We've been asked to bid for a national tender from the public vocational colleges. Their training shops have two lathes facing each other, and they want a six-axis machine tending arm standing between them to load and unload both. Figure on 300 a year. It has to carry 6 kg at the tool flange and reach at least 1.35 m from the base axis to that flange. First job is 20 mm bar blanks up to half a kilo, so it ships with an air gripper for those. The aisle is tight: it has to change from one lathe to the other in about 2 s without sweeping a stretched arm past the students. Repeat within ±0.1 mm.

Keep it under 70 kg, on single-phase 230 V with 2.8 kW of drives. The pedestals exist already: four M16 on a 180 mm square, two 10 mm dowels 208 mm apart on the centre line. The tool side must be ISO 9409-1-50-4-M6. There will be coolant splash and chips. It mustn't drop when the power goes. Trainees will overrun it at full speed, and that should cost a cheap spare, not a new arm. The tender also wants motors and wear parts changed on site with hand tools, and plugs nobody can mix up.

Price matters: solid middle of the market, neither the cheapest nor a showpiece. We're a machine shop that turns, mills and assembles. Our mills take work up to about 400 mm, and we have no heat-treatment furnace, so plan around both.

# The design

**What the aisle and the 6 kg ask for**

The worst static case is the arm stretched out level with 6 kg on the flange. The worst dynamic case is an overrun at full speed in that pose. Changing lathes without a sweep decides the layout.

**1. Fold the forearm past the upper arm**

With the forearm in the plane of the upper arm, the usual layout, the arm changes sides either stretched over the top or by turning the base. With a level forearm that turn sweeps the wrist round a circle of 640 mm radius through the aisle. I set the forearm 190 mm beside the upper arm, so that the elbow can fold right through.
- The upper arm is 730 mm, the forearm 640 mm, and the flange is 150 mm beyond J5. Stretched, that gives 1,520 mm.
- The wrist's cover reaches 98 mm from the forearm's axis toward the upper arm, and the arm root's face stands 66 mm out. The gap is 190 − 98 − 66 = 26 mm. The conduit's fitting on the root is closer, by estimate 11 mm.

The price is a rule for the controller. It may fold only with J4 near its middle, with the wrist body and tool turned away from the upper arm, and not with the upper arm leaning far back.

**2. Keep the joint centres open for leads**

Eleven leads and an air tube rise through the base. A motor on J1's axis would block them, so it stands 63 mm aside and drives a hollow 48:1 reducer through a 24:60 spur pair, 120:1 in all. J1's sleeve has a 33 mm bore.

At J3 and J5 a solid motor on the axis would force the leads outside the joint. Both get frameless motors on hollow shafts, with sleeve bores of 25 and 16 mm. J2 has no leads through it, so a plain servo sits on its axis.

**3. Size each drive**

Every motor runs at 3,000 rpm. Rated output is motor torque × ratio × about 0.7 to 0.8. J3 and J5 first lose some torque to seal drag.

| Axis | Motor | Ratio | Rated / peak, N·m | Static need |
|---|---|---|---|---|
| J1 | 750 W | 120 | 230 / 600 | none, vertical axis |
| J2 | 1,000 W | 121 | 300 / 800 | about 299 |
| J3 | 600 W | 101 | 115 / 200 | about 99 |
| J4 | 200 W | 80 | 35 / 90 | about 16 |
| J5 | 150 W | 80 | 20 / 50 | about 13 |
| J6 | 100 W | 50 | 11 / 30 | 6, load 100 mm off axis |

- At J2 the payload alone takes 6 × 9.81 × 1.52 = 89 N·m. The rest is the arm's own weight, by estimate. J2 has no static margin to speak of. With the load's centre 100 mm beyond the flange it needs 6 N·m more, about 305, which is over its rating. A larger motor would break the 2.8 kW limit.
- J1 and J2 have cycloidal reducers with angular-contact bearings. J3 to J6 have strain wave units with crossed rollers.
- J4 gets a second bearing, 70 × 90 × 10, near the front of its housing, to share the forearm's bending.

**4. Tubes between small castings**

An upper arm cast in one piece would be nearly 900 mm long, and our mills take 400. Welding tube to castings would soften both, and we have no furnace to harden them again. So sawn 6061-T6 tubes are bonded and screwed to their end pieces, A356 castings and one turned socket, in jigs that set the axes.
- The upper tube is 100 × 5 mm. At J2's peak its stress is 800,000 / 33,760 = 24 MPa. An overrun is worse: an estimated 22 kN on J2's buffer, 73 mm from the axis, makes 1,606 N·m or 48 MPa. Tripled at a screw hole that is 143 MPa, about half of what 6061-T6 bears.
- The forearm tube is 80 × 4 mm. It is flanged to J4's hub with twelve M4 on a 90 mm circle. At 3.5 kN each the face slips at 12 × 3,500 × 0.15 × 0.045 = 283 N·m, against J4's 90.

**5. Motors at elbow and wrist that come out whole**

Motor, brake and encoder of J3 and J5 are cartridges, built and tried on the bench. Motor and reducer each have their own bearings, so a rigid joint would set them against each other. A bronze Oldham ring joins them and takes 0.25 mm of offset. Six M4 screws (four at J5) hold the cartridge. Before it comes out, the cover, the motor's plugs, the strap and the sleeve's end bush come off, and the leads of the joints beyond must be drawn back out of the sleeve, because they run through the hollow shaft. That is the price of leads on the axis.

**6. Let an overrun crush a cheap block**

J1 and J2 have steel dogs that run onto acetal buffers of 14 × 12 × 32 mm. A buffer yields at about 15 kN, so 12 mm of stroke absorb at least 15 × 12 = 180 J. The stretched arm brings an estimated 144 J at J1 and 173 J at J2. A motor that drives on at peak torque adds up to 600 × 12 / 73 = 99 J at J1 and 800 × 12 / 73 = 132 J at J2, which is too much for either buffer. A crash at J1 can also leave a set in the stop block's two dowels, so they are renewed with the buffer. J3 has no stop yet, because a fixed dog would cut its full turn short. J4 to J6 have none either.

**7. Leads between the joints**

Corrugated conduits bridge the shoulder, J4's motor and the forearm. The shoulder's upper fitting is a free rotary elbow, so its conduit isn't kinked as J2 swings. Two air tubes and the gripper switch's lead hang in a wrap with slack for one turn round the wrist, so J4 and J6 together are held to one turn each way.

**8. Gripper**

It is a bought parallel gripper with 90° vee fingers. At 65 N the four flanks hold 4 × 46 × 0.15 = 28 N on an oily bar, over five times the weight of a 0.5 kg blank. Without air, its closing spring still grips with at least 20 N. That holds 4 × 14.1 × 0.15 = 8.5 N, 1.7 times the blank's 4.9 at rest. At 2 g it needs 9.8 N, so a pilot-operated check valve at the gripper must keep the pressure in. Heavier work takes a larger gripper on the same flange, and its spring must hold its load too.

**Making 300 a year**

- Seven sand castings in A356: base, turret, arm root, elbow, forearm housing, wrist housing, wrist body. Patterns suit this volume, and dies wouldn't pay. They have 1 to 3° of draft and 2.5 mm of stock on machined faces, and the foundry delivers them hardened.
- Turned 6061: the forearm's hub, adapters, motor cans, sleeves. Stator bore and bearing seat of a can are cut in one chucking, so they run true.
- 42CrMo4: gears, rotor shafts, stop parts, tool flange. Gear teeth and shaft dogs are induction-hardened and tempered by a contractor.
- Spun 3003 covers, laser-cut and bent steel brackets, laser-cut nitrile gaskets.
- Bought: motors, reducers, bearings, seals, brakes, encoders, plugs, conduits, valve, gripper.

**Order of assembly**

1. Base with J1's reducer, stop block, sleeve and turret from above; wheel, gear case and motor from below.
2. J2's reducer, adapter and motor from behind.
3. The bonded upper arm onto J2.
4. Forearm housing with J3's reducer onto the elbow, then J3's cartridge and cover.
5. J4's drive and hub, then the bonded forearm.
6. J5's drive and wrist body, then J6 and the tool flange.
7. Leads, for which the covers of J3 and J5 and the wrist's lid come off once more; then connector plate, floor plate, gripper and valve.

**Check against the brief**

- 6 kg payload: still open with its centre at the flange, because J2 has 1 N·m to spare and the stops due at J3 to J6 add weight. With the centre 100 mm beyond, missed for continuous holding at full reach, where J2 needs about 305 N·m against 300. The controller must draw such a load in to 1.35 m, where J2 needs at most 299 − 89 + 6 × 9.81 × 1.45 = 295 N·m before those stops. Both sums must be done again with their weight, and J2's temperature is to be measured.
- Reach 1.35 m: met, 1,520 mm.
- Gripper for 20 mm blanks to 0.5 kg: met on paper; the vees take 19 to 22 mm.
- No stretched sweep: met within the folding rules above. An interlocked fence or a scanner must stop the arm before a student can touch it.
- Change in 2 s: half a turn at J3 takes 180 / 178 = 1.0 s plus ramps; to be tested.
- ±0.1 mm: the spur pair's 0.1 mm of backlash gives ±0.036 mm at the flange; the reducers add theirs. To be tested.
- Under 70 kg: met by estimate, 58 kg as drawn; to be weighed with the changes.
- 230 V, 2.8 kW: met; the six motors add up to 2,800 W.
- Pedestal and tool flange: met; four 18 mm holes on a 180 mm square and two 10 mm dowel holes 208 mm apart; four M6 and a 6 mm pin on a 50 mm circle, round a 31.5 mm recess.
- Coolant and chips: lip seals, O-rings or gaskets at the drives, covers and lids, and a gasket on the floor plate, because 230 V leads lie above it; to be tested. The plate's seat is 12 mm wide, but 24 mm at the connector box, where the earth lug's pocket would leave only 1 mm of the narrow one.
- Holding without power: every joint has a spring-applied brake. Met on paper at J3, 2 × 101 = 202 N·m against 99, and at J5, 0.6 × 80 = 48 against 13. Not shown at J2, J4 and J6: the maker must confirm that their brakes hold over 305 / 121 = 2.5, 16 / 80 = 0.2 and 6 / 50 = 0.12 N·m. The gripper's double-solenoid valve keeps its position. If the air goes too, the gripper's closing spring alone holds a blank only at rest.
- Overrun: missed at J1 and J2 if the motor drives on. Its amplifier must cut the torque at contact, or the buffers must grow and the upper tube's load be worked out again; then to be tested. Missed at J3 to J6, where only the controller's limits act. They need buffered stops too, still to be sized, with a trailing dog where the joint makes a full turn and two at J6, which makes two. Their weight adds to the 173 J at J2, whose buffer is sure of only 180, so that sum must be done again.
- Service on site: missed at J1. Its motor comes out from below, so the arm must be lifted off its pedestal by eye bolts in the foot's four M8 threads. Its buffers lie under the turret, which is also unscrewed from below. J2's buffers need the upper arm taken off. Slung by its foot the arm can roll over, so it needs lifting eyes above its centre of gravity. J1's motor needs a way out through the side of a taller base, and the buffers need slots from outside; J1's stop dowels must then outlast a crash. The other motors come out in place, with the arm propped, because its brakes leave with them. J3's and J5's are slow, because of the leads through them. J6's comes out only after the gripper, tool flange, cap and reducer. A prop can slip, so J2 needs a bolted lock that bears its static load. J3 to J5 are to be worked on with forearm and hand hanging straight down, where they can't fall.
- Plugs: met for the leads; at the base the connectors are coded and of opposite gender, and the plugs at each joint differ. J1's and J2's motors are ordered with an encoder plug 15 mm wide beside a power plug of 20, because two of one size could be mixed up. The air valve's two coils share one keyed plug, because swapped plugs would reverse the gripper. So would its two air tubes, both 6 mm; they need different sizes.
- 300 a year within our limits: met; no casting exceeds 290 mm, the taller base must stay under 400, and the longer tubes are only sawn, and drilled, countersunk and tapped in jigs.
- Price: not costed; bought parts, castings and our hours must be added up before we bid.

Two wear points remain. The forearm's conduit bends tighter than three diameters near +180° of J4 and will wear first if J4 works past +90°, so it must be lengthened. The life of the leads twisting in the sleeves is untested, and must be shown before release.

To the buyer: the model that follows doesn't yet have the stops at J3 to J6, the way out for J1's motor, the buffers' slots, stop dowels that outlast a crash, the lifting eyes, J2's lock, the gripper's check valve, its unlike air tubes or the longer conduit. All of them hold up its release, as do the torque cut or larger buffers that J1 and J2 need. J2's reach limit doesn't, because it is only a controller setting.

design.py (build123d, millimetres) builds the pieces and their assembly, and ends with product, the parts list, where each made piece names the folder of its shop programs. Its other words: bodies: what moves as one, the first standing still; joins: how the copies of a body hold; joints: a tree, each at 0 in the pose drawn; holds_by: the pair that keeps a setting, or hand, or load; stops: copies that meet at the end of a range; couples: gears, screws, belts and cables; cables: drawn only; order: each copy with the way it comes from, and how far; show: about six seconds of the product at work; stands: false if it is held, hung or bolted down; mounted: what a wall, door or bench holds; yearly: how many are made in a year; spec: the ratings, loads, sizes and flows of such a product; drives: what moves each axis; tools: tool points with their payload; tolerances: datums, sizes and fits that matter, by piece. Part 1 of 5:

FILE: design.py
"""Six-axis lathe-tending arm, 6 kg, whose forearm folds past its upper arm."""

import math
from bisect import bisect
from collections import defaultdict
from functools import cache
from itertools import accumulate
from typing import NamedTuple

from build123d import *


X, Y, Z = Vector(1, 0, 0), Vector(0, 1, 0), Vector(0, 0, 1)
HERE, FLIP = Location(), Rot(180, 0, 0)

# ------------------------------------------------------------------ shop standards
PITCH = {3: 0.5, 4: 0.7, 5: 0.8, 6: 1.0, 8: 1.25, 10: 1.5, 12: 1.5, 16: 1.5, 23: 1.0, 25: 1.5, 32: 1.5}  # from 12 up: threads of glands and connectors
CLEARANCE = {3: 3.4, 4: 4.5, 5: 5.5, 6: 6.6, 8: 9, 10: 11, 16: 18}
COUNTERBORE = {3: 6.5, 4: 8, 5: 10, 6: 11, 10: 18}
COUNTERSUNK_HEAD = 2.24  # ISO 10642, times the thread
DRILL_POINT = 0.5 / math.tan(math.radians(59))  # height of a drill's cone, times its diameter
REAMING = 0.2  # left in a drilled hole for the reamer
FIT = 0.03  # taken off a spigot that slides into an H7 bore
WIDE_FIT = 0.1  # added to a pilot bore that is too wide for the boring head and is milled
PRESS = 0.03  # a pressed pin's hole is reamed so much under size; the pin itself is m6
PIN_FLOAT = 1  # a clocking pin's room toward each end of its slot
RETAIN = 0.02  # play of a ring or hub that retaining compound holds
BOND = 0.4  # play of a bonded tube joint; the jig sets it true
LEAD = 0.5  # lead-in chamfer
DRAFT = 1.5
STOCK = 2.5  # on the machined faces of castings
CAST_FILLET = 2.5
PRINT = 30  # length of a core print
GASKET, GASKET_GAP = 1, 0.8  # as cut, and as squeezed
SQUEEZE = 0.22  # of an O-ring's cord
MOTOR_CORD, GROOVE_WIDTH = 1.5, 2.5  # the O-ring under a motor's flange
NOTCH_WIDTH = 5
GREASE_WAY, OUTLET_TAP, OUTLET_SINK = 5, 14, 2  # a drilled grease way; its outlet's thread, and how deep the plug stands in it


class Bolts(NamedTuple):
    """A bolt circle: diameter, count, thread, angle of the first hole, and the places that stay empty."""
    circle: float
    count: int
    m: int
    start: float = 0
    empty: tuple = ()


class Holes(NamedTuple):
    """Like holes, each at a place whose z points out of the face. Depths count from that place."""
    places: tuple
    d: float
    depth: float
    kind: str = "drill"  # or tap, ream; stud: the outside thread of a bought unit
    through: bool = True
    counterbore: tuple = (0, 0)  # diameter, depth
    countersink: float = 0
    above: float = 0  # metal that stands over the place

    @property
    def drill_d(self):
        return {"drill": self.d, "ream": round(self.d - REAMING, 1), "tap": self.d - PITCH.get(self.d, 0)}[self.kind]

    @property
    def drill_depth(self):
        return self.depth + (0 if self.through else {"drill": 0, "ream": 1, "tap": 3 * PITCH.get(self.d, 0)}[self.kind])

    def cutters(self):
        r, core, (wide, deep) = self.d / 2, self.drill_d / 2, self.counterbore
        if wide:
            mouth = [(wide / 2, self.above), (wide / 2, -deep), (r, -deep)]
        elif self.countersink:
            mouth = [(self.countersink / 2 + self.above, self.above), (r, r - self.countersink / 2)]
        else:
            mouth = [(r, self.above)]
        end = [(0, -self.depth)] if self.through else [(core, -self.depth), (core, -self.drill_depth), (0, -self.drill_depth - DRILL_POINT * self.drill_d)]
        cutter = Solid.revolve(half_section([(0, self.above), *mouth, (r, -self.depth), *end]), 360, Axis.Z)
        return [place * cutter for place in self.places]

    def seats(self):
        """Where the heads of the screws bear."""
        return [place * Pos(0, 0, -self.counterbore[1]) for place in self.places]


class Seat(NamedTuple):
    """A stepped bore under a face: (diameter, depth, lead-in) for each step."""
    face: Location
    steps: tuple
    above: float = 0

    def cutters(self):
        points, top = [(0, self.above)], self.above
        for d, depth, lead in self.steps:
            points += [(d / 2 + lead, top), (d / 2, top - lead), (d / 2, -depth)]
            top = -depth
        return [self.face * Solid.revolve(half_section([*points, (0, top)]), 360, Axis.Z)]


class Spigot(NamedTuple):
    """A round boss left standing at a face; all round it is cleared out to the diameter 'clear'."""
    face: Location
    d: float
    height: float
    clear: float

    def cutters(self):
        r, out = self.d / 2, self.clear / 2
        return [self.face * Solid.revolve(half_section([(r - LEAD, 0), (r, -LEAD), (r, -self.height), (out, -self.height), (out, 0)]), 360, Axis.Z)]


class Groove(NamedTuple):
    """In a face, round a pilot or a grease way, for an O-ring"""
    face: Location
    pilot_d: float

    @property
    def ring_bore(self):
        return self.pilot_d + 3

    @property
    def d(self):
        return self.ring_bore + MOTOR_CORD

    @property
    def depth(self):
        return (1 - SQUEEZE) * MOTOR_CORD

    def cutters(self):
        return [self.face * Solid.revolve(half_section(tube_section(self.d + GROOVE_WIDTH, self.d - GROOVE_WIDTH, -self.depth, 0)), 360, Axis.Z)]


class Neck(NamedTuple):
    """A groove round a spigot, for an O-ring that seals in 'bore'. It begins 'land' under the face"""
    face: Location
    bore: float
    cord: float
    land: float

    @property
    def root_d(self):
        return self.bore - 2 * (1 - SQUEEZE) * self.cord

    @property
    def ring_bore(self):
        return math.floor(self.root_d)

    @property
    def width(self):
        return round(4 * self.cord / 3, 1)

    def cutters(self):
        return [self.face * Solid.revolve(half_section(tube_section(self.bore + 1, self.root_d, -self.land - self.width, -self.land)), 360, Axis.Z)]


class Notch(NamedTuple):
    """A mastering slot along a face's x. A stepped key lies in the slots of two links when their joint is at its reference:
    turret in line with the base, upper arm upright, forearm level, tool down"""
    face: Location
    start: float
    end: float
    depth: float

    def cutters(self):
        with BuildSketch(mode=Mode.PRIVATE) as slot:
            SlotOverall(self.end - self.start, NOTCH_WIDTH)
        return [self.face * Pos((self.start + self.end) / 2, 0) * Solid.extrude(slot.sketch.face(), -Z * self.depth)]


class PinSlot(NamedTuple):
    """For the pin that clocks a piece on its pilot. It is H7 across, and runs along the face's x, away from the pilot's axis"""
    face: Location
    width: float
    depth: float

    def outline(self, grow=0):
        with BuildSketch(mode=Mode.PRIVATE) as slot:
            SlotCenterToCenter(2 * PIN_FLOAT, self.width + 2 * grow)
        return slot.sketch.face()

    def cutters(self):
        mouth = Solid.extrude(Pos(0, 0, -LEAD) * self.outline(LEAD), Z * 2 * LEAD)
        return [self.face * Solid.extrude(self.outline(), -Z * self.depth), self.face * mouth.chamfer(LEAD, None, mouth.edges().group_by(Axis.Z)[0])]


def facing(origin, out):
    """A face's place: z points out of it."""
    return Plane(origin, x_dir=Y if abs(out.X) > 0.5 else X, z_dir=out).location


def turn(frame, way):
    return (frame * Pos(way)).position - frame.position


def ring(face, bolts, z=0, turn=HERE):
    return tuple(face * Rot(0, 0, bolts.start + 360 * k / bolts.count) * Pos(bolts.circle / 2, 0, z) * turn for k in range(bolts.count) if k not in bolts.empty)


def radial(face, bolts, z=0):
    """Places round a cylinder, looking outward."""
    return ring(face, bolts, z, Rot(0, 90, 0))


def spots(face, points, z=0, turn=HERE):
    return tuple(face * Pos(x, y, z) * turn for x, y in points)


def polar(r, angle):
    return r * math.cos(math.radians(angle)), r * math.sin(math.radians(angle))


def grid(across, along, centre=(0, 0)):
    return [(centre[0] + sx * across / 2, centre[1] + sy * along / 2) for sx, sy in ((1, 1), (-1, 1), (-1, -1), (1, -1))]


def tapped(places, m, depth, through=False, above=0):
    return Holes(places, m, depth, "tap", through, above=above)


def cleared(places, m, depth, sunk=0, above=0):
    return Holes(places, CLEARANCE[m], depth, counterbore=(COUNTERBORE[m], sunk) if sunk else (0, 0), above=above)


def reamed(places, d, depth, through=False):
    return Holes(places, d, depth, "ream", through)


def countersunk(places, m, depth, sunk):
    return Holes(places, CLEARANCE[m], depth, counterbore=(0, sunk), countersink=COUNTERSUNK_HEAD * m + 2 * sunk, above=1)


def chamfered(points):
    """An outline of (r, z) corners; a third number breaks that corner."""
    out = []
    for before, corner, after in zip(points[-1:] + points[:-1], points, points[1:] + points[:1]):
        if len(corner) == 2:
            out.append(corner)
            continue
        for other in (before, after):
            share = corner[2] / math.dist(corner[:2], other[:2])
            out.append(tuple(round(c + (o - c) * share, 4) for c, o in zip(corner[:2], other[:2])))
    return [p for p, q in zip(out, out[1:] + out[:1]) if math.dist(p, q) > 1e-6]


def half_section(points):
    """The face that is revolved about Z."""
    return Face(Wire.make_polygon([(r, 0, z) for r, z in chamfered(list(points))]))


def rounded_section(points):
    """The same with radii in place of chamfers."""
    face = half_section([p[:2] for p in points])
    for r, z, radius in (p for p in points if len(p) == 3):
        face = face.fillet_2d(radius, [face.vertices().sort_by_distance((r, 0, z))[0]])
    return face


def tube_section(outside, inside, z0, z1, lead=0):
    broken = (lead,) if lead else ()
    return [(inside / 2, z0), (outside / 2, z0, *broken), (outside / 2, z1, *broken), (inside / 2, z1)]


def about(face):
    return Axis(face.position, Plane(face).z_dir)


def beyond(face, size=600):
    """All that a facing cut takes away."""
    return face * Solid.make_box(size, size, size / 4, Plane((-size / 2, -size / 2, 0)))


def drafted(face, pull, reach, size=600):
    """All that lies beyond a face's machining stock, which slopes away from the parting to 'reach' on each side."""
    slope, plane = math.tan(math.radians(DRAFT)), Plane(face.position, x_dir=pull, z_dir=Plane(face).z_dir)
    ridge = STOCK - 0.5 + reach * slope
    roof = [(-size / 2, ridge - slope * size / 2), (0, ridge), (size / 2, ridge - slope * size / 2), (size / 2, size / 4), (-size / 2, size / 4)]
    return plane * Solid.extrude(Face(Wire.make_polygon([(u, -size / 2, w) for u, w in roof])), Y * size)


def core_section(steps, start, end):
    """Half section of a round core from z = start to end: (radius, z where it begins) for each step. Its shoulders and ends slope, and its corners are round."""
    slope, points = math.tan(math.radians(2 * DRAFT)), [(0, start)]
    for (r, z), (r_next, z_next) in zip(steps, [*steps[1:], (0, end)]):
        for rise, corner, way in ((r - points[-1][0], z, 1), (r - r_next, z_next, -1)):
            points.append((r, corner + way * slope * rise, min(CAST_FILLET, 0.8 * rise)) if rise > 0 else (r, corner))
    return rounded_section([*points, (0, end)])


# ------------------------------------------------------------------ flowing shapes
def section(x, y0, y1, half_height, n):
    """The outline across X at x. n: 2 an ellipse, 6 nearly square. Full sections lean in from the parting at z = 0."""
    y, half, edges = (y0 + y1) / 2, (y1 - y0) / 2, []
    lean = math.tan(math.radians(DRAFT)) * half_height * min(n - 2, 1)
    turns = [k * math.pi / 400 for k in range(401)]
    rise = [abs(math.sin(t)) ** (2 / n) if 0 < k < 400 else 0 for k, t in enumerate(turns)]
    for high in (half_height, -half_height):
        fine = [Vector(x, y + (half - lean * r) * math.copysign(abs(math.cos(t)) ** (2 / n), math.cos(t)), high * r) for t, r in zip(turns, rise)]
        run = [0, *accumulate((b - a).length for a, b in zip(fine, fine[1:]))]
        marks = [(bisect(run, s := run[-1] * k / 12) - 1, s) for k in range(1, 12)]
        points = [fine[0], *(fine[i] + (fine[i + 1] - fine[i]) * ((s - run[i]) / (run[i + 1] - run[i])) for i, s in marks), fine[-1]]
        ways = [Vector(0, -lean, way * high).normalized() * (run[-1] / 12) for way in (1, -1)]
        edges.append(Edge.make_spline(points, ways, parameters=list(range(13)), scale=False))
    return edges


def even(rows, count=16):
    """Rows at even steps, on curves that pass through the given ones and never overshoot them."""
    steps = [b[0] - a[0] for a, b in zip(rows, rows[1:])]
    rates = [[(v - u) / h for u, v in zip(a, b)] for a, b, h in zip(rows, rows[1:], steps)]
    slopes = [rates[0], *([2 * p * q / (p + q) if p * q > 0 else 0 for p, q in zip(a, b)] for a, b in zip(rates, rates[1:])), rates[-1]]
    for i in range(count):
        s, k = i * sum(steps) / (count - 1), 0
        while k < len(steps) - 1 and s > steps[k]:
            s, k = s - steps[k], k + 1
        t, h = s / steps[k], steps[k]
        yield [(1 + 2 * t) * (1 - t) ** 2 * a + t * (1 - t) ** 2 * h * p + t * t * (3 - 2 * t) * b + t * t * (t - 1) * h * q
               for a, b, p, q in zip(rows[k], rows[k + 1], slopes[k], slopes[k + 1])]


def flowing(rows):
    """A smooth solid along X through rows of (x, y0, y1, half height, n)."""
    return Solid.make_loft([Wire(section(*row)) for row in even(rows)])


def knuckle(rows, origin, way):
    """The same, closed by a barrel about Y at its first row. It runs from origin along way."""
    arch = section(*rows[0])[0]
    barrel = Solid.revolve(Face(Wire([arch, Edge.make_line(arch @ 1, arch @ 0)])), 180, Axis((0, 0, 0), -Y)).transform_geometry(Matrix())
    return Plane(origin, x_dir=way, z_dir=way.cross(Y)) * flowing(rows).fuse(barrel).solid()


# ------------------------------------------------------------------ axes
SHOULDER_HEIGHT = 400
UPPER_ARM = 730
ELBOW_OFFSET = 190  # the forearm lies so far beside the upper arm that the wrist's cover folds past the arm root and its fitting
FOREARM = 640
WRIST_OFFSET = 100  # J6 lies beside the forearm
FLANGE_DROP = 150
BASE_TURN, ARM_LEAN, FOREARM_DIP = 42, -2, 9

BASE = Rot(0, 0, BASE_TURN)  # its connector box points along -x
TURRET = HERE
ARM = Pos(0, 0, SHOULDER_HEIGHT) * Rot(0, ARM_LEAN, 0)
ELBOW = ARM * Pos(0, 0, UPPER_ARM)
HOUSING = ELBOW * Rot(0, FOREARM_DIP - ARM_LEAN, 0) * Pos(0, -ELBOW_OFFSET, 0)
WRIST = HOUSING * Pos(FOREARM, 0, 0)
HAND = WRIST * Rot(0, -FOREARM_DIP, 0) * Pos(0, -WRIST_OFFSET, 0)


# ------------------------------------------------------------------ bought drives
class Reducer(NamedTuple):
    """z = 0 is the output face; the case lies below it."""
    out_d: float
    nose_d: float
    flange_d: float
    pilot_d: float
    nose: float  # depths under the output face at which nose, flange and pilot begin
    flange: float
    pilot: float
    length: float
    disc: float  # thickness of the output flange
    gear_d: float  # flexspline or carrier
    case_bolts: Bolts
    out_bolts: Bolts
    dowel: Bolts
    o_ring: tuple  # bore, cord, depth of its face
    grease: Bolts = None  # where the grease leaves a cycloidal reducer's output face


class Servo(NamedTuple):
    """z = 0 is the mounting face; the shaft points up."""
    square: float
    flange: float
    pilot_d: float
    bolts: Bolts
    shaft_d: float
    shaft_length: float
    key: tuple  # width, and how far it stands out
    end_m: int
    length: float


class HollowMotor(NamedTuple):
    """Frameless motor, brake and encoder on a hollow shaft with two bearings. It is built and tried on the bench, and goes in and comes out whole.
    z = 0 is the seat of its end shield; z grows toward the rear."""
    stator_d: float
    rotor_d: float
    iron: tuple
    can_d: float
    flange_d: float
    can_bolts: Bolts
    hub: float  # end face of the reducer's input shaft
    front: float  # the can stands on the shield here
    recess: float  # under the shield, for the coupling and the heads of screws
    bore: float
    bearing: tuple  # bore, outside, width
    wall: float  # the can's rear wall begins here
    brake_d: float
    brake_length: float
    brake_bolts: Bolts
    lead_angle: float  # the leads come out of the arm's tube on this side
    spread: float  # they lie on the can within this angle each way, its own two outermost

    @property
    def front_bearing(self):
        return self.recess + SHIELD_SHOULDER + WAVE_SPRING

    @property
    def shield_top(self):
        return self.iron[0] - WINDING - WINDING_GAP

    @property
    def rear(self):
        return self.wall + CAN_WALL

    @property
    def brake_end(self):
        return self.rear + self.brake_length

    @property
    def end(self):
        return self.brake_end + ENCODER_LENGTH

    @property
    def seats(self):
        """Diameters of the shaft under the brake's hub and under the encoder's."""
        return self.bearing[0] - 1, self.bearing[0] - 3

    @property
    def flats(self):
        """Across the two flats that drive the brake's hub, and where they begin."""
        return self.seats[0] - 1.6, self.wall + self.bearing[2] + 1

    @property
    def encoder_hub(self):
        return self.seats[1] + 8

    @property
    def side(self):
        """x points to the arm's tube."""
        return Rot(0, 0, self.lead_angle)

    @property
    def coupling_profile(self):
        return tube_section(self.bearing[0] + 2 * (SLOT_REACH + COUPLING_RIM), self.bore, 0, DRIVE_DOG[1], 0.3)

    @property
    def encoder_pilot(self):
        return self.brake_bolts.circle - 8

    @property
    def encoder_bolts(self):
        return self.brake_bolts._replace(start=self.brake_bolts.start + 60)

    @property
    def shield_bolts(self):
        return Bolts(self.can_bolts.circle, 2, 3, self.can_bolts.start + 180 / self.can_bolts.count)

    @property
    def lead_z(self):
        return self.iron[1] + LEAD_HOLE / 2 + 0.5

    @property
    def earth(self):
        """The lug on the can's bare flange."""
        return self.side * Rot(0, 0, EARTH_ANGLE) * Pos(self.can_bolts.circle / 2, 0, self.front + CAN_FLANGE)

    @property
    def shield_profile(self):
        flange, spigot, seat, top = (self.flange_d - FIT) / 2, (self.stator_d - FIT) / 2, (self.bearing[1] + RETAIN) / 2, self.shield_top
        sole = [(seat - 2, self.recess), (self.stator_d / 2, self.recess), (self.stator_d / 2, 0, LEAD)]
        return [*sole, (flange, 0, LEAD), (flange, self.front, LEAD), (spigot, self.front), (spigot, top, LEAD), (seat, top, LEAD),
                (seat, self.recess + SHIELD_SHOULDER), (seat - 2, self.recess + SHIELD_SHOULDER)]

    @property
    def shield_features(self):
        return dict(screws=cleared(ring(HERE, self.can_bolts, self.front), 4, self.front), can=tapped(ring(HERE, self.shield_bolts, self.front), 3, self.front, through=True))

    @property
    def can_profile(self):
        stator, flange, seat, shoulder = self.stator_d / 2, (self.flange_d - FIT) / 2, (self.bearing[1] + RETAIN) / 2, self.wall + self.bearing[2]
        top, lip, relief = self.front + CAN_FLANGE, self.rear + RING_PILOT, stator - WINDING_INSET + WINDING_GAP
        return [(stator, self.front, LEAD), (flange, self.front, LEAD), (flange, top, LEAD), (self.can_d / 2, top), (self.can_d / 2, lip, LEAD), (self.brake_d / 2, lip, 0.3),
                (self.brake_d / 2, self.rear), (seat - 2, self.rear, LEAD), (seat - 2, shoulder), (seat, shoulder), (seat, self.wall, LEAD), (relief, self.wall),
                (relief, self.iron[1]), (stator, self.iron[1])]

    @property
    def can_features(self):
        return dict(screws=cleared(ring(HERE, self.can_bolts, self.front + CAN_FLANGE), 4, CAN_FLANGE),
                    shield=cleared(ring(HERE, self.shield_bolts, self.front + CAN_FLANGE), 3, CAN_FLANGE),
                    earth=tapped((self.earth,), 4, CAN_FLANGE, through=True),
                    brake=tapped(ring(HERE, self.brake_bolts, self.rear), 3, 6.8),
                    lead=Holes(radial(HERE, Bolts(self.can_d, 1, 0, self.lead_angle + STATOR_ANGLE), self.lead_z), LEAD_HOLE, (self.can_d - self.stator_d) / 2 + 3))

    @property
    def shaft_profile(self):
        """From the nose: front bearing, collar, magnet ring, rear bearing, brake hub, encoder hub."""
        bore, journal, (brake, encoder), nose, tail = self.bore / 2, self.bearing[0] / 2, (d / 2 for d in self.seats), self.hub + NOSE_GAP, self.end + ENCODER_COLLAR
        collar, past = self.front_bearing + self.bearing[2], self.wall + self.bearing[2]
        return [(bore, nose, 0.3), (journal, nose, LEAD), (journal, collar), (journal + 1.8, collar, 0.2), (journal + 1.8, self.iron[0]), (journal + 1, self.iron[0]), (journal + 1, self.wall, 0.3),
                (journal, self.wall), (journal, past - 0.7), (brake, past - 0.2), (brake, self.brake_end, 0.3), (encoder, self.brake_end), (encoder, tail, 0.3), (bore, tail, 0.3)]


CYCLOID_J1 = Reducer(118, 130, 159, 130, 6, 22, 38, 62, 20, 108, Bolts(145, 12, 6, 15), Bolts(86, 8, 10, empty=(2, 6)), Bolts(86, 1, 8, 270), (106, 2, 62), Bolts(86, 1, GREASE_WAY, 157.5))
CYCLOID_J2 = Reducer(118, 130, 159, 118, 6, 40, 54, 62, 22, 108, Bolts(145, 12, 6, 15), Bolts(68, 8, 10, 22.5), Bolts(96, 1, 8, 270), (119, 2, 54), Bolts(96, 1, GREASE_WAY, 150))
WAVE_25 = Reducer(78, 86, 110, 80, 3, 16, 28, 40, 14, 64, Bolts(99, 12, 4), Bolts(66, 8, 5, 22.5), Bolts(66, 1, 4, 0), (81, 1.5, 28))
WAVE_20 = Reducer(56, 72, 93, 66, 3, 26, 36, 44, 14, 52, Bolts(82, 8, 5, 22.5), Bolts(40, 8, 5, 22.5), Bolts(40, 1, 4, 0), (67, 1.5, 36))
WAVE_17 = Reducer(50, 60, 80, 58, 3, 14, 24, 34, 12, 44, Bolts(71, 8, 4, 22.5), Bolts(42, 8, 4, 22.5), Bolts(42, 1, 4, 180), (59, 1.5, 24))
SERVO_750 = Servo(80, 8, 70, Bolts(90, 4, 6, 45), 19, 35, (6, 2.5), 6, 135)
SERVO_1000 = SERVO_750._replace(length=150)
SERVO_200 = Servo(60, 7, 50, Bolts(70, 4, 5, 45), 14, 30, (5, 2), 5, 100)
SERVO_100 = Servo(40, 5, 30, Bolts(46, 4, 4, 45), 8, 25, (3, 1.2), 3, 96)
SERVO_PILOT, SERVO_COLLAR = 3, 4
MOTOR_J3 = HollowMotor(76, 46, (21, 59), 84, 100, Bolts(92, 6, 4, 0), -4, 8, 5.5, 29, (35, 47, 7), 68, 70, 18, Bolts(60, 3, 3, 30), 90, 46)
MOTOR_J5 = HollowMotor(52, 34, (20, 44), 60, 78, Bolts(69, 4, 4, 45), -2, 7, 4, 19, (25, 37, 7), 53, 56, 14, Bolts(48, 3, 3, 120), 180, 22)
CAN_FLANGE, CAN_WALL, LEAD_HOLE, WINDING, SHAFT_PILOT, BRAKE_GRIP, ENCODER_LENGTH, ENCODER_COLLAR = 5, 10, 8, 5, 2, 10, 10, 5
SHIELD_SHOULDER, WAVE_SPRING, RING_PILOT, LUG_BARREL = 1.5, 1, 1.5, 9.5
WINDING_INSET, WINDING_GAP = 2, 1.5  # the end turns lie so far inside the iron, and keep so much air to the earthed can and shield (IEC 60664-1, 230 V)
# An Oldham coupling joins each hollow motor to its reducer. Two dogs of the reducer's input and, square to them, two hardened dogs of the rotor shaft slide
# in the slots of a bronze ring, whose rim keeps their MoS2 paste in. It takes 0.25 of offset; the fits add up to 0.12 at most
DRIVE_DOG, NOSE_GAP = (6, 5), 0.5  # width and height; the ring's end float
SLOT_REACH, SLOT_CORNER, COUPLING_RIM = 1.5, 1.6, 3  # a slot reaches so far beyond the shaft
# Stator and brake have flying leads, each to a socket of its own. The sockets snap into a bracket on the encoder, clear of the casting under the cover
EARTH_ANGLE, STATOR_ANGLE, BRAKE_ANGLE, SET_SCREW_ANGLES = 62, 105, 120, (30, 150)  # from the side of the arm's tube
LEAD_GROMMET = (6, 11, 1.5)  # bore, rim, height of the rim
MOTOR_SOCKETS, SOCKET_HEIGHT, SOCKET_Z, SOCKET_PLAY = {"Power": (12, 8), "Brake": (8, 20.5)}, 12, 11.5, 0.3  # width, and middle from the bracket's inner edge
MATED_LENGTH, SOCKET_MOUTH, PLUG_NOSE, SOCKET_BARB = 32, -6, 10, 0.6
SOCKET_SHEET, SOCKET_FLAG = 1, (26.5, 20)
ENCODER_PLUG, ENCODER_PLUG_INSET, ENCODER_BOW = (8, 14, 9), 6, 4  # mated, on the encoder's back; its lead bows out round the encoder's edge
J3_SHAFT_SEAL, J5_SHAFT_SEAL, J3_REAR_WALL, J5_REAR_WALL = (35, 42, 4), (25, 32, 4), 8, 5
RATIO = {"J1": 48, "J2": 121, "J3": 100, "J4": 80, "J5": 80, "J6": 50}

# ------------------------------------------------------------------ base and J1
FOOT, FOOT_HEIGHT, FOOT_CORNER = 230, 20, 28
ANCHOR_SQUARE, FOOT_DOWEL_Y = 180, 104
LIFTING_EYES = (112, 200)  # four M8 threads for ISO 3266 eye bolts, from which slings pass up round the folded arm
BASE_HEIGHT, COLUMN_D, BASE_WALL = 272, (185, 175), 8
BOX_FRONT, BOX_WIDTH, BOX_TOP = 160, 140, (203, 226)  # its top at the front and at the column
WINDOW, WINDOW_Z = (100, 148), 110
LEDGE_UNDERSIDE = 208
FLOOR_SLOT, FLOOR_RIM, FLOOR_END, FLOOR_RECESS, FLOOR_SHEET = (118, 96), 12, 24, 6, 2  # the seat is wider at its end, where it runs on round the earth lug's pocket
J1_UNIT = Pos(0, 0, 262)
BASE_TOP, BASE_SOLE, BOX_FACE = facing((0, 0, BASE_HEIGHT), Z), facing((0, 0, 0), -Z), facing((-BOX_FRONT, 0, WINDOW_Z), -X) * Rot(0, 0, 180)
LEDGE = J1_UNIT.position.Z - CYCLOID_J1.pilot
FLOOR_SCREWS = [(-134, 40), (-134, -40), *((90 * math.cos(math.radians(a)), 90 * math.sin(math.radians(a))) for a in (30, 100, 260, 330))]
PLATE, PLATE_SHEET = (124, 172), 4
PLATE_SCREWS = [*grid(112, 156), (56, 0), (-56, 0)]
EARTH_POCKET, EARTH_POCKET_SIZE = BASE_SOLE * Pos(-119, 24), (20, 12)  # bare metal for the base's earth lug, over the floor plate
BASE_EARTH = EARTH_POCKET * Pos(-5, 0, -EARTH_POCKET_SIZE[1]) * Rot(0, 0, -90)
# The stop block is screwed to its base on a ring that stands in for the reducer's flange, and J2's dog to its turret. Each pair is drilled and reamed through as one
# and numbered; a second reamer then opens the casting's holes to H7. J1's reducer is centred by its pilot alone, and has plain holes for these pins
STOP_DOWEL, STOP_DOWEL_PLAY = (8, 40), 0.2
STOP_DOWELS = tuple(Rot(0, 0, angle) * Pos(CYCLOID_J1.case_bolts.circle / 2, 0) for angle in (150, 210))  # through stop block, reducer and ledge
BASE_FEATURES = dict(
    zero=Notch(BASE_TOP * Rot(0, 0, 180), 83, 94, 3),
    eyes=tapped(spots(BASE_SOLE, grid(*LIFTING_EYES)), 8, FOOT_HEIGHT + 1, through=True),
    stop=reamed(tuple(Pos(0, 0, LEDGE) * place for place in STOP_DOWELS), STOP_DOWEL[0], LEDGE - LEDGE_UNDERSIDE + 1, through=True),
    earth_pocket=Seat(EARTH_POCKET, ((*EARTH_POCKET_SIZE, 0),)),
    earth=tapped((BASE_EARTH,), 4, FOOT_HEIGHT - EARTH_POCKET_SIZE[1], through=True),
    seat=Seat(BASE_TOP, ((CYCLOID_J1.flange_d + 2, BASE_HEIGHT - LEDGE, LEAD), (CYCLOID_J1.pilot_d + WIDE_FIT, BASE_HEIGHT - LEDGE_UNDERSIDE + 2, LEAD))),
    reducer=tapped(ring(J1_UNIT, CYCLOID_J1.case_bolts, -CYCLOID_J1.pilot), 6, LEDGE - LEDGE_UNDERSIDE + 1, through=True),
    anchors=cleared(spots(BASE_SOLE, grid(ANCHOR_SQUARE, ANCHOR_SQUARE)), 16, FOOT_HEIGHT + 1),
    dowels=reamed(spots(BASE_SOLE, [(0, FOOT_DOWEL_Y), (0, -FOOT_DOWEL_Y)]), 10, 12),
    floor=tapped(spots(BASE_SOLE, FLOOR_SCREWS, -FLOOR_RECESS), 4, 8),
    plate=tapped(spots(BOX_FACE, PLATE_SCREWS), 4, 10))

# The connector plate is drawn from outside, x to the right and y up.
PLUG_SPOTS, PLUG_CUTOUT, PLUG_HOLES = [(-26, 30.5), (26, 30.5)], (35, 66), (32, 83)  # heavy-duty connectors, size 10B
PLUG_CODING, CODING_PIN = {"Signal": [(13, 28), (13, -28)], "Connector": [(13, 28), (-13, 28)]}, (4, 10)  # each hood fits only its own housing, one way round
AIR_INLET, AIR_INLET_D, EARTH_SPOT = (3, -28), 12, (3, -65)
# Board and cell holder keep 3 from the cast window, which strays by 1.
BOARD, BOARD_CENTRE, BOARD_HOLES, BOARD_THICKNESS, STANDOFF = (40, 48), (-27, -44), (32, 40), 1.6, (4.2, 10)
BOARD_PLUGS = {"J1": (-12, 7), "J2": (-12, -7), "J3": (0, 17)}  # the two cells, and the encoders
HOLDER_CENTRE, HOLDER_HOLES, HOLDER_FLOOR, CELL_PITCH = (29.5, -42), 30, 2, 16
PLUG_SCREWS = [p for spot in PLUG_SPOTS for p in grid(*PLUG_HOLES, spot)]
HOLDER_SCREWS = [(HOLDER_CENTRE[0], HOLDER_CENTRE[1] + side * HOLDER_HOLES / 2) for side in (1, -1)]
PLATE_FACE = Pos(0, 0, PLATE_SHEET)
PLATE_FEATURES = dict(
    plugs=tapped(spots(PLATE_FACE, PLUG_SCREWS), 4, PLATE_SHEET, through=True),
    holder=tapped(spots(PLATE_FACE, HOLDER_SCREWS), 3, PLATE_SHEET, through=True),
    earth=tapped(spots(PLATE_FACE, [EARTH_SPOT]), 4, PLATE_SHEET, through=True),
    air=Holes(spots(PLATE_FACE, [AIR_INLET]), AIR_INLET_D + 0.5, PLATE_SHEET),
    standoffs=Holes(spots(PLATE_FACE, grid(*BOARD_HOLES, BOARD_CENTRE)), STANDOFF[0], PLATE_SHEET))

# J1's input stage: the motor stands beside the axis, which leaves it to the cables
MODULE, PINION_TEETH, WHEEL_TEETH, BACKLASH = 1.5, 24, 60, 0.1
TOOTH_THINNING = BACKLASH / 2  # pinion and wheel share the mesh's backlash
GEAR_CENTRES = MODULE * (PINION_TEETH + WHEEL_TEETH) / 2
J1_REAR = J1_UNIT.position.Z - CYCLOID_J1.length
GEAR_CASE_Z, GEAR_CASE_D, GEAR_CASE_LOBE, GEAR_CASE_RADII = (152, J1_REAR + 5), 140, (105, 84), (8, 12)
J1_MOTOR = Pos(-GEAR_CENTRES, 0, GEAR_CASE_Z[0]) * Rot(0, 0, 90)
J1_BEARING, J1_BEARING_Z, J1_SEAL = (45, 58, 7), 161, (36, 47, 7)
J1_SEAL_Z = J1_BEARING_Z - 0.5 - J1_SEAL[2]  # it stands on a shoulder, so that grease can't push it out
WHEEL_Z, WHEEL_BORE, SUN_D, SUN_FACE, SUN_PILOT = (171, 185), 38, 68, 194, 44
WHEEL_BOLTS, J1_REAR_BOLTS, J1_SLEEVE_BOLTS = Bolts(58, 6, 4), Bolts(120, 6, 5), Bolts(48, 3, 3)
PINION_Z, PINION_HUB, PINION_WASHER = (SERVO_COLLAR, 18, SERVO_750.shaft_length + 0.5), 30, (22, 2)
GEAR_CASE_TOP, GEAR_CASE_SOLE = facing((0, 0, GEAR_CASE_Z[1]), Z), facing((0, 0, GEAR_CASE_Z[0]), -Z)
GEAR_CASE_HEIGHT = GEAR_CASE_Z[1] - GEAR_CASE_Z[0]
GEAR_CASE_SCREWS = tuple(p for p in ring(GEAR_CASE_SOLE, J1_REAR_BOLTS) if p.position.X > -J1_REAR_BOLTS.circle / 2 + 1)  # none at the pinion
LOOM_D, LOOM_AXIS = 24, (-35, 37.5)  # the twelve leads gather into 24.4, and are squeezed to this; J1's axis, from the bracket's seat
LOOM_BRACKET_SEAT, LOOM_BRACKET_SCREWS = GEAR_CASE_SOLE * Rot(0, 0, 90) * Pos(-LOOM_AXIS[0], -LOOM_AXIS[1]), [(7, 0), (-7, 0)]
J1_GROOVE = Groove(J1_MOTOR * FLIP, SERVO_750.pilot_d)
# With the drain shut, grease rises from the filler through the reducer, and leaves by the outlet in the turret's skirt.
GREASE_OUT, GREASE_IN = (facing((-GEAR_CASE_LOBE[0], y, z), -X) for y, z in ((0, 162), (30, 178)))  # both behind the connector plate
GEAR_CASE_FEATURES = dict(
    groove=J1_GROOVE,
    drain=tapped((GREASE_OUT,), 8, 21, through=True),
    filler=tapped((GREASE_IN,), 8, 12),
    grease_way=Holes((GREASE_IN,), 6.5, 69),
    wheel_room=Seat(GEAR_CASE_TOP, ((CYCLOID_J1.pilot_d + WIDE_FIT, GEAR_CASE_Z[1] - J1_REAR, LEAD), (100, GEAR_CASE_Z[1] - WHEEL_Z[0] + 2, 0),
                                    (J1_BEARING[1] + RETAIN, GEAR_CASE_Z[1] - J1_BEARING_Z, LEAD), (J1_BEARING[1] - 5, GEAR_CASE_Z[1] - J1_BEARING_Z + 0.5, 0),
                                    (J1_SEAL[1], GEAR_CASE_Z[1] - J1_SEAL_Z, LEAD), (40, GEAR_CASE_HEIGHT, 0))),
    pinion_room=Seat(J1_MOTOR * FLIP, ((SERVO_750.pilot_d, SERVO_PILOT + 0.5, LEAD), (44, J1_REAR - GEAR_CASE_Z[0] - 3, 0))),
    motor=tapped(ring(J1_MOTOR, SERVO_750.bolts, turn=FLIP), 6, 14),
    screws=cleared(GEAR_CASE_SCREWS, 5, J1_REAR - GEAR_CASE_Z[0], sunk=17),
    bracket=tapped(spots(LOOM_BRACKET_SEAT, LOOM_BRACKET_SCREWS), 4, 9))
WHEEL_PROFILE = [(WHEEL_BORE / 2, J1_BEARING_Z, LEAD), (J1_BEARING[0] / 2, J1_BEARING_Z, LEAD), (J1_BEARING[0] / 2, J1_BEARING_Z + J1_BEARING[2]),
                 (J1_BEARING[0] / 2 + 2, J1_BEARING_Z + J1_BEARING[2]), (J1_BEARING[0] / 2 + 2, WHEEL_Z[0], 0.8), (MODULE * (WHEEL_TEETH / 2 + 1), WHEEL_Z[0], LEAD),
                 (MODULE * (WHEEL_TEETH / 2 + 1), WHEEL_Z[1], LEAD), (SUN_D / 2, WHEEL_Z[1], 1), (SUN_D / 2, SUN_FACE, LEAD), ((SUN_PILOT - FIT) / 2, SUN_FACE),
                 ((SUN_PILOT - FIT) / 2, SUN_FACE + SHAFT_PILOT, LEAD), (WHEEL_BORE / 2, SUN_FACE + SHAFT_PILOT, LEAD)]
WHEEL_HOLES = cleared(ring(Pos(0, 0, WHEEL_Z[0]), WHEEL_BOLTS, turn=FLIP), 4, SUN_FACE - WHEEL_Z[0], sunk=5)
PINION_PROFILE = [(SERVO_750.shaft_d / 2, PINION_Z[0], LEAD), (PINION_HUB / 2, PINION_Z[0], LEAD), (PINION_HUB / 2, PINION_Z[1], 0.8),
                  (MODULE * (PINION_TEETH / 2 + 1), PINION_Z[1], LEAD), (MODULE * (PINION_TEETH / 2 + 1), PINION_Z[2], LEAD), (SERVO_750.shaft_d / 2, PINION_Z[2], LEAD)]
KEYWAY_REACH = SERVO_750.shaft_d / 2 + SERVO_750.key[1] + 0.3  # DIN 6885, 6 x 6

# The hard stops of J1 and J2 end in acetal buffers, which are renewed after a crash. One begins to yield at 15 kN, and its 12 mm of stroke take 227 J.
# Stretched, with its payload and its rotor at full speed, J1 brings 144 J (8.3 mm, 20 kN) and J2, with its fall, 173 J (9.6 mm, 22 kN)
BUFFER, BUFFER_CORNER, BUFFER_SCREW, BUFFER_STROKE = (14, 32, 12), 3, (0, 10), 12  # it is screwed down near its fixed end
BUFFER_HOLE = cleared(spots(HERE, [BUFFER_SCREW], BUFFER[2]), 3, BUFFER[2])
STOP_RING = (66, 80)
STOP_RADIUS, STOP_GROOVE = sum(STOP_RING) / 2, 17  # the groove's width leaves a crushed buffer room to swell
# At 171.5 degrees the tooth of J1's dog meets that of the stop block. The dog then slides round J1's axis in a groove of the turret,
# under its two screws, against a buffer
STOP_SPAN, STOP_BASE, STOP_PEDESTAL, STOP_TOOTH = 52, 14, (24, 24), (8.5, 10)  # the pedestal: width, top; a tooth: degrees, height
J1_DOG_SPAN, J1_DOG_HEIGHT, DOG_PLAY, DOG_TOOTH_X = 46, 14, 0.4, (66, 79.5)  # the span reaches to the middle of a buffer
DOG_SCREW_ANGLES, DOG_SINK = (18, -18), (9, 6)
DOG_SCREWS = [polar(STOP_RADIUS, angle) for angle in DOG_SCREW_ANGLES]
STOP_SEAT = J1_UNIT * Pos(0, 0, -CYCLOID_J1.flange)
STOP_REACH = -STOP_RADIUS * math.cos(math.radians(STOP_SPAN))
STOP_FEATURES = dict(
    screws=cleared(tuple(p for p in ring(Pos(0, 0, STOP_BASE), CYCLOID_J1.case_bolts) if p.position.X < STOP_REACH), 6, STOP_BASE),
    dowels=reamed(tuple(Pos(0, 0, STOP_BASE) * place for place in STOP_DOWELS), STOP_DOWEL[0] - PRESS, STOP_BASE, through=True))


def buffer_seats(floor, span):
    """At both ends of a groove, 'span' degrees from its floor's x."""
    return [floor * Rot(0, 0, side * span) * Pos(STOP_RADIUS, 0) * Rot(0, 0, 90 - side * 90) for side in (1, -1)]


def grease_outlet(unit, face, height, rim):
    """In the casting on a cycloidal reducer's output face: an O-ring, a way up to 'height', and from there out to a plug at the diameter 'rim'"""
    port, mouth = ring(face, unit.grease, turn=FLIP), radial(face, unit.grease._replace(circle=rim), height)
    return dict(grease_seal=Groove(port[0], GREASE_WAY + 1), grease_port=Holes(port, GREASE_WAY, height, through=False), outlet=tapped(mouth, 8, OUTLET_TAP),
                grease_way=Holes(mouth, GREASE_WAY, (rim - unit.grease.circle) / 2 + 1, through=False))


class Sleeve(NamedTuple):
    """A cable sleeve; its flange stands on z = 0 and its tube reaches down."""
    outside: float
    bore: float
    length: float
    flange_d: float
    bolts: Bolts
    lip: float = 0  # bore of a lip in its mouth, for a grommet

    @property
    def profile(self):
        mouth = [(self.lip / 2, SLEEVE_FLANGE, LEAD), (self.lip / 2, LIP_UNDERSIDE), (self.bore / 2, LIP_UNDERSIDE)] if self.lip else [(self.bore / 2, SLEEVE_FLANGE, 1)]
        return [(self.bore / 2, -self.length, 0.3), (self.outside / 2, -self.length, 0.3), (self.outside / 2, 0), (self.flange_d / 2, 0, 0.3),
                (self.flange_d / 2, SLEEVE_FLANGE, 0.3), *mouth]

    @property
    def holes(self):
        return cleared(ring(Pos(0, 0, SLEEVE_FLANGE), self.bolts), self.bolts.m, SLEEVE_FLANGE)


SLEEVE_FLANGE, LIP_UNDERSIDE, BUSH_STRETCH = 2, -1, 0.022
LOOM_GROMMET = (0.6, 16, 4)  # its oversize in J1's sleeve, its length there, and its head
J1_SLEEVE = Sleeve(J1_SEAL[0], 33, 114, 56, J1_SLEEVE_BOLTS, 30)
J3_SLEEVE = Sleeve(28, 25, 165, 56, Bolts(48, 3, 3))
J5_SLEEVE = Sleeve(18, 16, 132, 31, Bolts(24.5, 3, 3))

# ------------------------------------------------------------------ turret and J2
SKIRT_D, SKIRT_Z, SKIRT_TOP, HUB_D, HUB_Z = 212, BASE_HEIGHT + 3, (298, 308), 128, 258  # the skirt's top at its rim and in the middle
TURRET_ROWS = [(0, 63, 151, 88, 6), (20, 63, 151, 88, 6), (60, 63, 151, 92, 6), (88, 63, 151, 97, 5.5), (104, 50, 151, 100, 5), (118, 28, 151, 102, 4.5), (132, 6, 151, 102, 4)]
TURRET_REAR_Y, ROOT_FAR_Y = 116, 60
J2_OUTPUT_Y = ROOT_FAR_Y - 10
TUNNEL, TUNNEL_Z, RISER_D, RISER_FLARE = (38, 22), 291, 48, 8  # the riser opens into the tunnel over that radius
J1_OUTLET_HEIGHT = 21  # of the grease outlet, over the reducer
JUNCTION, JUNCTION_Z, JUNCTION_Y = (86, 26), 297, 72
J2_UNIT = facing((0, J2_OUTPUT_Y, 0), -Y)  # in the arm; the turret has it at the shoulder's height
J2_CASE = Pos(0, 0, SHOULDER_HEIGHT) * J2_UNIT
TURRET_SOLE, TURRET_REAR = facing((0, 0, HUB_Z), -Z), facing((0, TURRET_REAR_Y, SHOULDER_HEIGHT), Y)
GLAND_FACE = facing((0, TURRET_REAR_Y, JUNCTION_Z), Y)
GLAND_PLATE, GLAND_PLATE_SCREWS, GLAND_SPOTS, SHOULDER_OUTLET = (116, 40, 8), grid(102, 24), [(15, 0), (36, 0)], (-18, 0)
J2_SEAT_DEPTH = TURRET_REAR_Y - J2_OUTPUT_Y - CYCLOID_J2.flange
SKIRT_SOLE, TURRET_TOP = facing((0, 0, SKIRT_Z), -Z), facing((0, 0, SHOULDER_HEIGHT + TURRET_ROWS[0][3] + 1), Z)
J1_DOG_SEAT = SKIRT_SOLE * Pos(0, 0, -J1_DOG_HEIGHT)
J1_BUFFERS = buffer_seats(J1_DOG_SEAT, J1_DOG_SPAN)
# J2's dog is screwed and dowelled to the turret's front, and runs in a groove of the arm root that has a buffer at each end
J2_STOP_SWING, J2_DOG_SPAN, J2_DOG_HEIGHT, J2_DOG_Y, J2_GROOVE_DEPTH = 93, 48, 20, 66, 15  # the span reaches to the middle of a buffer that it touches
J2_DOG_SEAT = facing((0, J2_DOG_Y, SHOULDER_HEIGHT), -Y) * Rot(0, 0, -90)
J2_DOG_FACING = (56, 40, 50)  # a disc cutter faces that seat from inside the bore: radius and half angle of its path, its diameter
J2_DOG_SCREWS, J2_DOG_DOWELS = (tuple(Rot(0, 0, side * angle) * Pos(STOP_RADIUS, 0) * FLIP for side in (1, -1)) for angle in (29, 5))
J2_WEB = TURRET_REAR_Y - J2_SEAT_DEPTH - J2_DOG_Y

TURRET_FEATURES = dict(
    hub=Spigot(TURRET_SOLE, HUB_D, SKIRT_Z - HUB_Z, 340),
    j1_seat=Seat(TURRET_SOLE, ((CYCLOID_J1.out_d, J1_UNIT.position.Z - HUB_Z, LEAD), (J1_SLEEVE.flange_d + 2, J1_UNIT.position.Z - HUB_Z + 6, 0))),
    j1_screws=tapped(ring(J1_UNIT, CYCLOID_J1.out_bolts, turn=FLIP), 10, 19),
    j1_dowel=PinSlot(ring(J1_UNIT, CYCLOID_J1.dowel, turn=FLIP)[0], CYCLOID_J1.dowel.m, 9),
    j1_dog=tapped(spots(J1_DOG_SEAT, DOG_SCREWS), 5, 9.3),
    j1_buffers=tapped(tuple(place * Pos(*BUFFER_SCREW) for place in J1_BUFFERS), 3, 9),
    j1_zero=Notch(SKIRT_SOLE * Rot(0, 0, 180), 83, 113, 3),
    j2_zero=Notch(TURRET_TOP * Rot(0, 0, -90), -88, -58, 6),
    j2_seat=Seat(TURRET_REAR, ((CYCLOID_J2.flange_d + 2, J2_SEAT_DEPTH, LEAD), (CYCLOID_J2.nose_d + WIDE_FIT, TURRET_REAR_Y - ROOT_FAR_Y - 1, LEAD))),
    j2_screws=tapped(ring(J2_CASE, CYCLOID_J2.case_bolts, -CYCLOID_J2.flange, FLIP), 6, 13),
    j2_dog=cleared(tuple(J2_DOG_SEAT * Pos(0, 0, -J2_WEB) * place for place in J2_DOG_SCREWS), 6, J2_WEB, sunk=7),
    j2_dowels=reamed(tuple(J2_DOG_SEAT * Pos(0, 0, -J2_WEB) * place for place in J2_DOG_DOWELS), STOP_DOWEL[0], J2_WEB, through=True),
    plate=tapped(spots(GLAND_FACE, GLAND_PLATE_SCREWS), 4, 11),
    **grease_outlet(CYCLOID_J1, J1_UNIT, J1_OUTLET_HEIGHT, SKIRT_D))
J2_DOG_FEATURES = dict(screws=tapped(J2_DOG_SCREWS, 6, J2_DOG_HEIGHT, through=True), dowels=reamed(J2_DOG_DOWELS, STOP_DOWEL[0] - PRESS, J2_DOG_HEIGHT, through=True))
GLAND_PLATE_TOP = Pos(0, 0, GLAND_PLATE[2])
GLAND_PLATE_FEATURES = dict(
    screws=cleared(spots(GLAND_PLATE_TOP, GLAND_PLATE_SCREWS), 4, GLAND_PLATE[2]),
    power=tapped(spots(GLAND_PLATE_TOP, GLAND_SPOTS[:1]), 16, GLAND_PLATE[2], through=True),
    encoder=tapped(spots(GLAND_PLATE_TOP, GLAND_SPOTS[1:]), 12, GLAND_PLATE[2], through=True),
    conduit=tapped(spots(GLAND_PLATE_TOP, [SHOULDER_OUTLET]), 32, GLAND_PLATE[2], through=True))

# J2's motor adapter stands on the reducer's flange, z toward the motor
J2_ADAPTER, J2_ADAPTER_FLANGE, J2_ADAPTER_D, J2_ADAPTER_LENGTH = J2_CASE * Pos(0, 0, -CYCLOID_J2.pilot) * FLIP, 10, 132, 26
J2_PILOT_DEPTH = CYCLOID_J2.length - CYCLOID_J2.pilot + 1
J2_MOTOR = J2_ADAPTER * Pos(0, 0, J2_ADAPTER_LENGTH) * Rot(0, 180, 0)
J2_ADAPTER_PROFILE = [(CYCLOID_J2.pilot_d / 2, 0, LEAD), (CYCLOID_J2.flange_d / 2, 0, LEAD), (CYCLOID_J2.flange_d / 2, J2_ADAPTER_FLANGE, LEAD),
                      (J2_ADAPTER_D / 2, J2_ADAPTER_FLANGE), (J2_ADAPTER_D / 2, J2_ADAPTER_LENGTH, 3), (SERVO_1000.pilot_d / 2, J2_ADAPTER_LENGTH, LEAD),
                      (SERVO_1000.pilot_d / 2, J2_PILOT_DEPTH), (CYCLOID_J2.pilot_d / 2, J2_PILOT_DEPTH)]
J2_GROOVE = Groove(Pos(0, 0, J2_ADAPTER_LENGTH), SERVO_1000.pilot_d)
J2_ADAPTER_FEATURES = dict(
    groove=J2_GROOVE,
    screws=cleared(ring(Pos(0, 0, J2_ADAPTER_FLANGE), CYCLOID_J2.case_bolts), 6, J2_ADAPTER_FLANGE),
    motor=tapped(ring(Pos(0, 0, J2_ADAPTER_LENGTH), SERVO_1000.bolts), 6, 10),
    grease=tapped(ring(Pos(0, 0, J2_ADAPTER_LENGTH), Bolts(104, 1, 8, 20)), 8, J2_ADAPTER_LENGTH - J2_PILOT_DEPTH, through=True))

# ------------------------------------------------------------------ upper arm and J3
UPPER_TUBE_D, UPPER_TUBE_WALL, NECK_D, SOCKET_DEPTH = 100, 5, 116, 40
ROOT_NECK, ELBOW_NECK = 112, 104  # from each axis to the mouth of its socket
NECK_SCREWS, NECK_SCREW_SETBACK, NECK_SINK = Bolts(NECK_D, 6, 5), 14, 1
UPPER_TUBE_Z = (ROOT_NECK - SOCKET_DEPTH, UPPER_ARM - ELBOW_NECK + SOCKET_DEPTH)
ROOT_ROWS = [(0, -66, 110, 87, 4), (12, -66, 110, 86.5, 4), (40, -65, 100, 81, 3.6), (66, -62, 77, 69, 2.8), (86, -58, 60, 59, 2.1), (94, -58, 58, 58, 2), (118, -58, 58, 58, 2)]
ROOT_ROOM_ROWS = [(0, -32, 34, 78, 6), (12, -32, 34, 77, 6), (36, -32, 34, 71, 5), (54, -34, 35, 56, 3), (66, -40, 40, 42, 2), (78, -40, 40, 40, 2)]
ROOT_RECESS_D, ROOT_OPENING_D, ROOT_LEDGE_Y, ROOT_WALL = 106, 88, -42, 14
ROOT_COVER, ROOT_COVER_BOLTS, ROOT_INLET = 6, Bolts(97, 4, 4, 45), (0, 27)
ROOT_FAR, ROOT_MOUTH, ROOT_LEDGE = facing((0, ROOT_FAR_Y, 0), Y), facing((0, 0, ROOT_NECK), Z), facing((0, ROOT_LEDGE_Y, 0), -Y)
SOCKET_STEPS = ((UPPER_TUBE_D + BOND, SOCKET_DEPTH, LEAD),)
NECK_WALL = (NECK_D - UPPER_TUBE_D) / 2
J2_GROOVE_FLOOR, J2_GROOVE_SPAN = ROOT_FAR * Rot(0, 0, 90) * Pos(0, 0, -J2_GROOVE_DEPTH), J2_STOP_SWING + J2_DOG_SPAN
J2_BUFFERS = buffer_seats(J2_GROOVE_FLOOR, J2_GROOVE_SPAN)
J2_OUTLET = (11.5, 184)  # the grease way passes under the stop groove; with the arm 30 degrees forward the reducer fills to nine tenths
ROOT_FEATURES = dict(
    buffers=tapped(tuple(place * Pos(*BUFFER_SCREW) for place in J2_BUFFERS), 3, 9),
    zero=Notch(ROOT_FAR * Rot(0, 0, -90), 80, 94, 4),
    j2_seat=Seat(ROOT_FAR, ((CYCLOID_J2.nose_d + 3, CYCLOID_J2.nose, 0), (CYCLOID_J2.out_d, ROOT_FAR_Y - J2_OUTPUT_Y, LEAD))),
    j2_dowel=PinSlot(ring(J2_UNIT, CYCLOID_J2.dowel, turn=FLIP)[0], CYCLOID_J2.dowel.m, 9),
    recess=Seat(ROOT_LEDGE, ((ROOT_RECESS_D, 0, 0), (ROOT_OPENING_D, 12, 0)), above=26),
    j2_screws=cleared(ring(J2_UNIT, CYCLOID_J2.out_bolts, ROOT_WALL + 5), 10, ROOT_WALL + 5, sunk=5),
    cover=tapped(ring(ROOT_LEDGE, ROOT_COVER_BOLTS), 4, 12, through=True),
    socket=Seat(ROOT_MOUTH, SOCKET_STEPS),
    **grease_outlet(CYCLOID_J2, J2_UNIT, *J2_OUTLET),
    neck=countersunk(radial(ROOT_MOUTH, NECK_SCREWS, -NECK_SCREW_SETBACK), NECK_SCREWS.m, NECK_WALL + 1, NECK_SINK))
ROOT_COVER_PROFILE = [(0, 0), (ROOT_RECESS_D / 2 - 0.2, 0, LEAD), (ROOT_RECESS_D / 2 - 0.2, ROOT_COVER, LEAD), (0, ROOT_COVER)]
ROOT_COVER_FEATURES = dict(
    screws=cleared(ring(Pos(0, 0, ROOT_COVER), ROOT_COVER_BOLTS), 4, ROOT_COVER),
    conduit=tapped(spots(Pos(0, 0, ROOT_COVER), [ROOT_INLET]), 32, ROOT_COVER, through=True))
UPPER_TUBE_HOLES = tapped(tuple(p for z in (ROOT_NECK - NECK_SCREW_SETBACK, UPPER_ARM - ELBOW_NECK + NECK_SCREW_SETBACK)
                                for p in radial(HERE, NECK_SCREWS._replace(circle=UPPER_TUBE_D), z)), NECK_SCREWS.m, UPPER_TUBE_WALL + 1, through=True)

ELBOW_D, ELBOW_NEAR_Y, ELBOW_FAR_Y, ELBOW_BLEND, ELBOW_ROOM_D, ELBOW_PASSAGE_D = 128, -60, 74, 14, 112, 84
COVER_SHEET, COVER_SPIGOT, COVER_PLAY, COVER_SEAM, COVER_SCREW_Z, COVER_CORD = 1.5, 14, 0.5, 0.5, 5, 2.5  # the O-ring lies inboard of the screws
COVER_LEAD, COVER_LEAD_ANGLE, COVER_LEAD_ROUNDS = 2, 20, (0.3, 1)  # the cone that leads the O-ring into a cover, and the radii at its mouth and its foot
J3_OUTPUT_Y, J3_WALL, J3_WALL_BORE = -34, 10, 50  # the output flange is fast to the elbow and the case turns with the forearm
J3_PILOT_PLAY = 0.03  # the output flange's seat is F7, so that the flange finds the elbow's pin
J3_UNIT = facing((0, J3_OUTPUT_Y, 0), Y)
J3_CAN = J3_UNIT * Pos(0, 0, J3_WALL)
ELBOW_NEAR, ELBOW_FAR, ELBOW_MOUTH = facing((0, ELBOW_NEAR_Y, 0), -Y), facing((0, ELBOW_FAR_Y, 0), Y), facing((0, 0, -ELBOW_NECK), -Z)
ELBOW_SPIGOT_D = ELBOW_D - 2 * COVER_SHEET - COVER_PLAY
J3_DEPTH = J3_OUTPUT_Y - ELBOW_NEAR_Y
ELBOW_FEATURES = dict(
    j3_seat=Seat(ELBOW_NEAR, ((WAVE_25.flange_d + 4, J3_DEPTH - WAVE_25.flange + 5, LEAD), (WAVE_25.nose_d + 3, J3_DEPTH - WAVE_25.nose + 0.5, 0),
                              (WAVE_25.out_d + J3_PILOT_PLAY, J3_DEPTH, LEAD), (J3_WALL_BORE, J3_DEPTH + J3_WALL, 0))),
    j3_screws=cleared(ring(J3_UNIT, WAVE_25.out_bolts, turn=FLIP), 5, J3_WALL),
    j3_dowel=reamed(ring(J3_UNIT, WAVE_25.dowel, turn=FLIP), WAVE_25.dowel.m - PRESS, 6),
    spigot=Spigot(ELBOW_FAR, ELBOW_SPIGOT_D, COVER_SPIGOT, 170),
    seal=Neck(ELBOW_FAR, ELBOW_D - 2 * COVER_SHEET, COVER_CORD, 2),
    zero=Notch(ELBOW_NEAR * Rot(0, 0, 180), 60, 71, 5),
    can_seat=Seat(J3_CAN, ((MOTOR_J3.flange_d, 0, 0),), above=6),
    can=tapped(ring(J3_CAN, MOTOR_J3.can_bolts), 4, 9),
    socket=Seat(ELBOW_MOUTH, SOCKET_STEPS),
    neck=countersunk(radial(ELBOW_MOUTH, NECK_SCREWS, -NECK_SCREW_SETBACK), NECK_SCREWS.m, NECK_WALL + 1, NECK_SINK),
    cover=tapped(radial(ELBOW_FAR, Bolts(ELBOW_SPIGOT_D, 4, 3, 45), COVER_SCREW_Z - COVER_SPIGOT), 3, (ELBOW_SPIGOT_D - ELBOW_ROOM_D) / 2 + 1, through=True))


class Cover(NamedTuple):
    """A spun cup; its trimmed rim leaves a seam above the shoulder at z = 0"""
    d: float
    height: float
    radius: float

    @property
    def profile(self):
        """From the foot of the lead-in out over the rim; a third number is a corner's radius."""
        r, bore, inner, (lip, foot) = self.d / 2, self.d / 2 - COVER_SHEET, self.height - COVER_SHEET, COVER_LEAD_ROUNDS
        mouth = bore + COVER_LEAD * math.tan(math.radians(COVER_LEAD_ANGLE))
        return [(bore, COVER_SEAM + COVER_LEAD, foot), (mouth, COVER_SEAM, lip), (r, COVER_SEAM), (r, self.height, self.radius), (0, self.height), (0, inner), (bore, inner, self.radius - COVER_SHEET)]

    @property
    def holes(self):
        return cleared(radial(HERE, Bolts(self.d, 4, 3, 45), COVER_SCREW_Z), 3, COVER_SHEET + 1)


ELBOW_COVER = Cover(ELBOW_D, 60, 16)
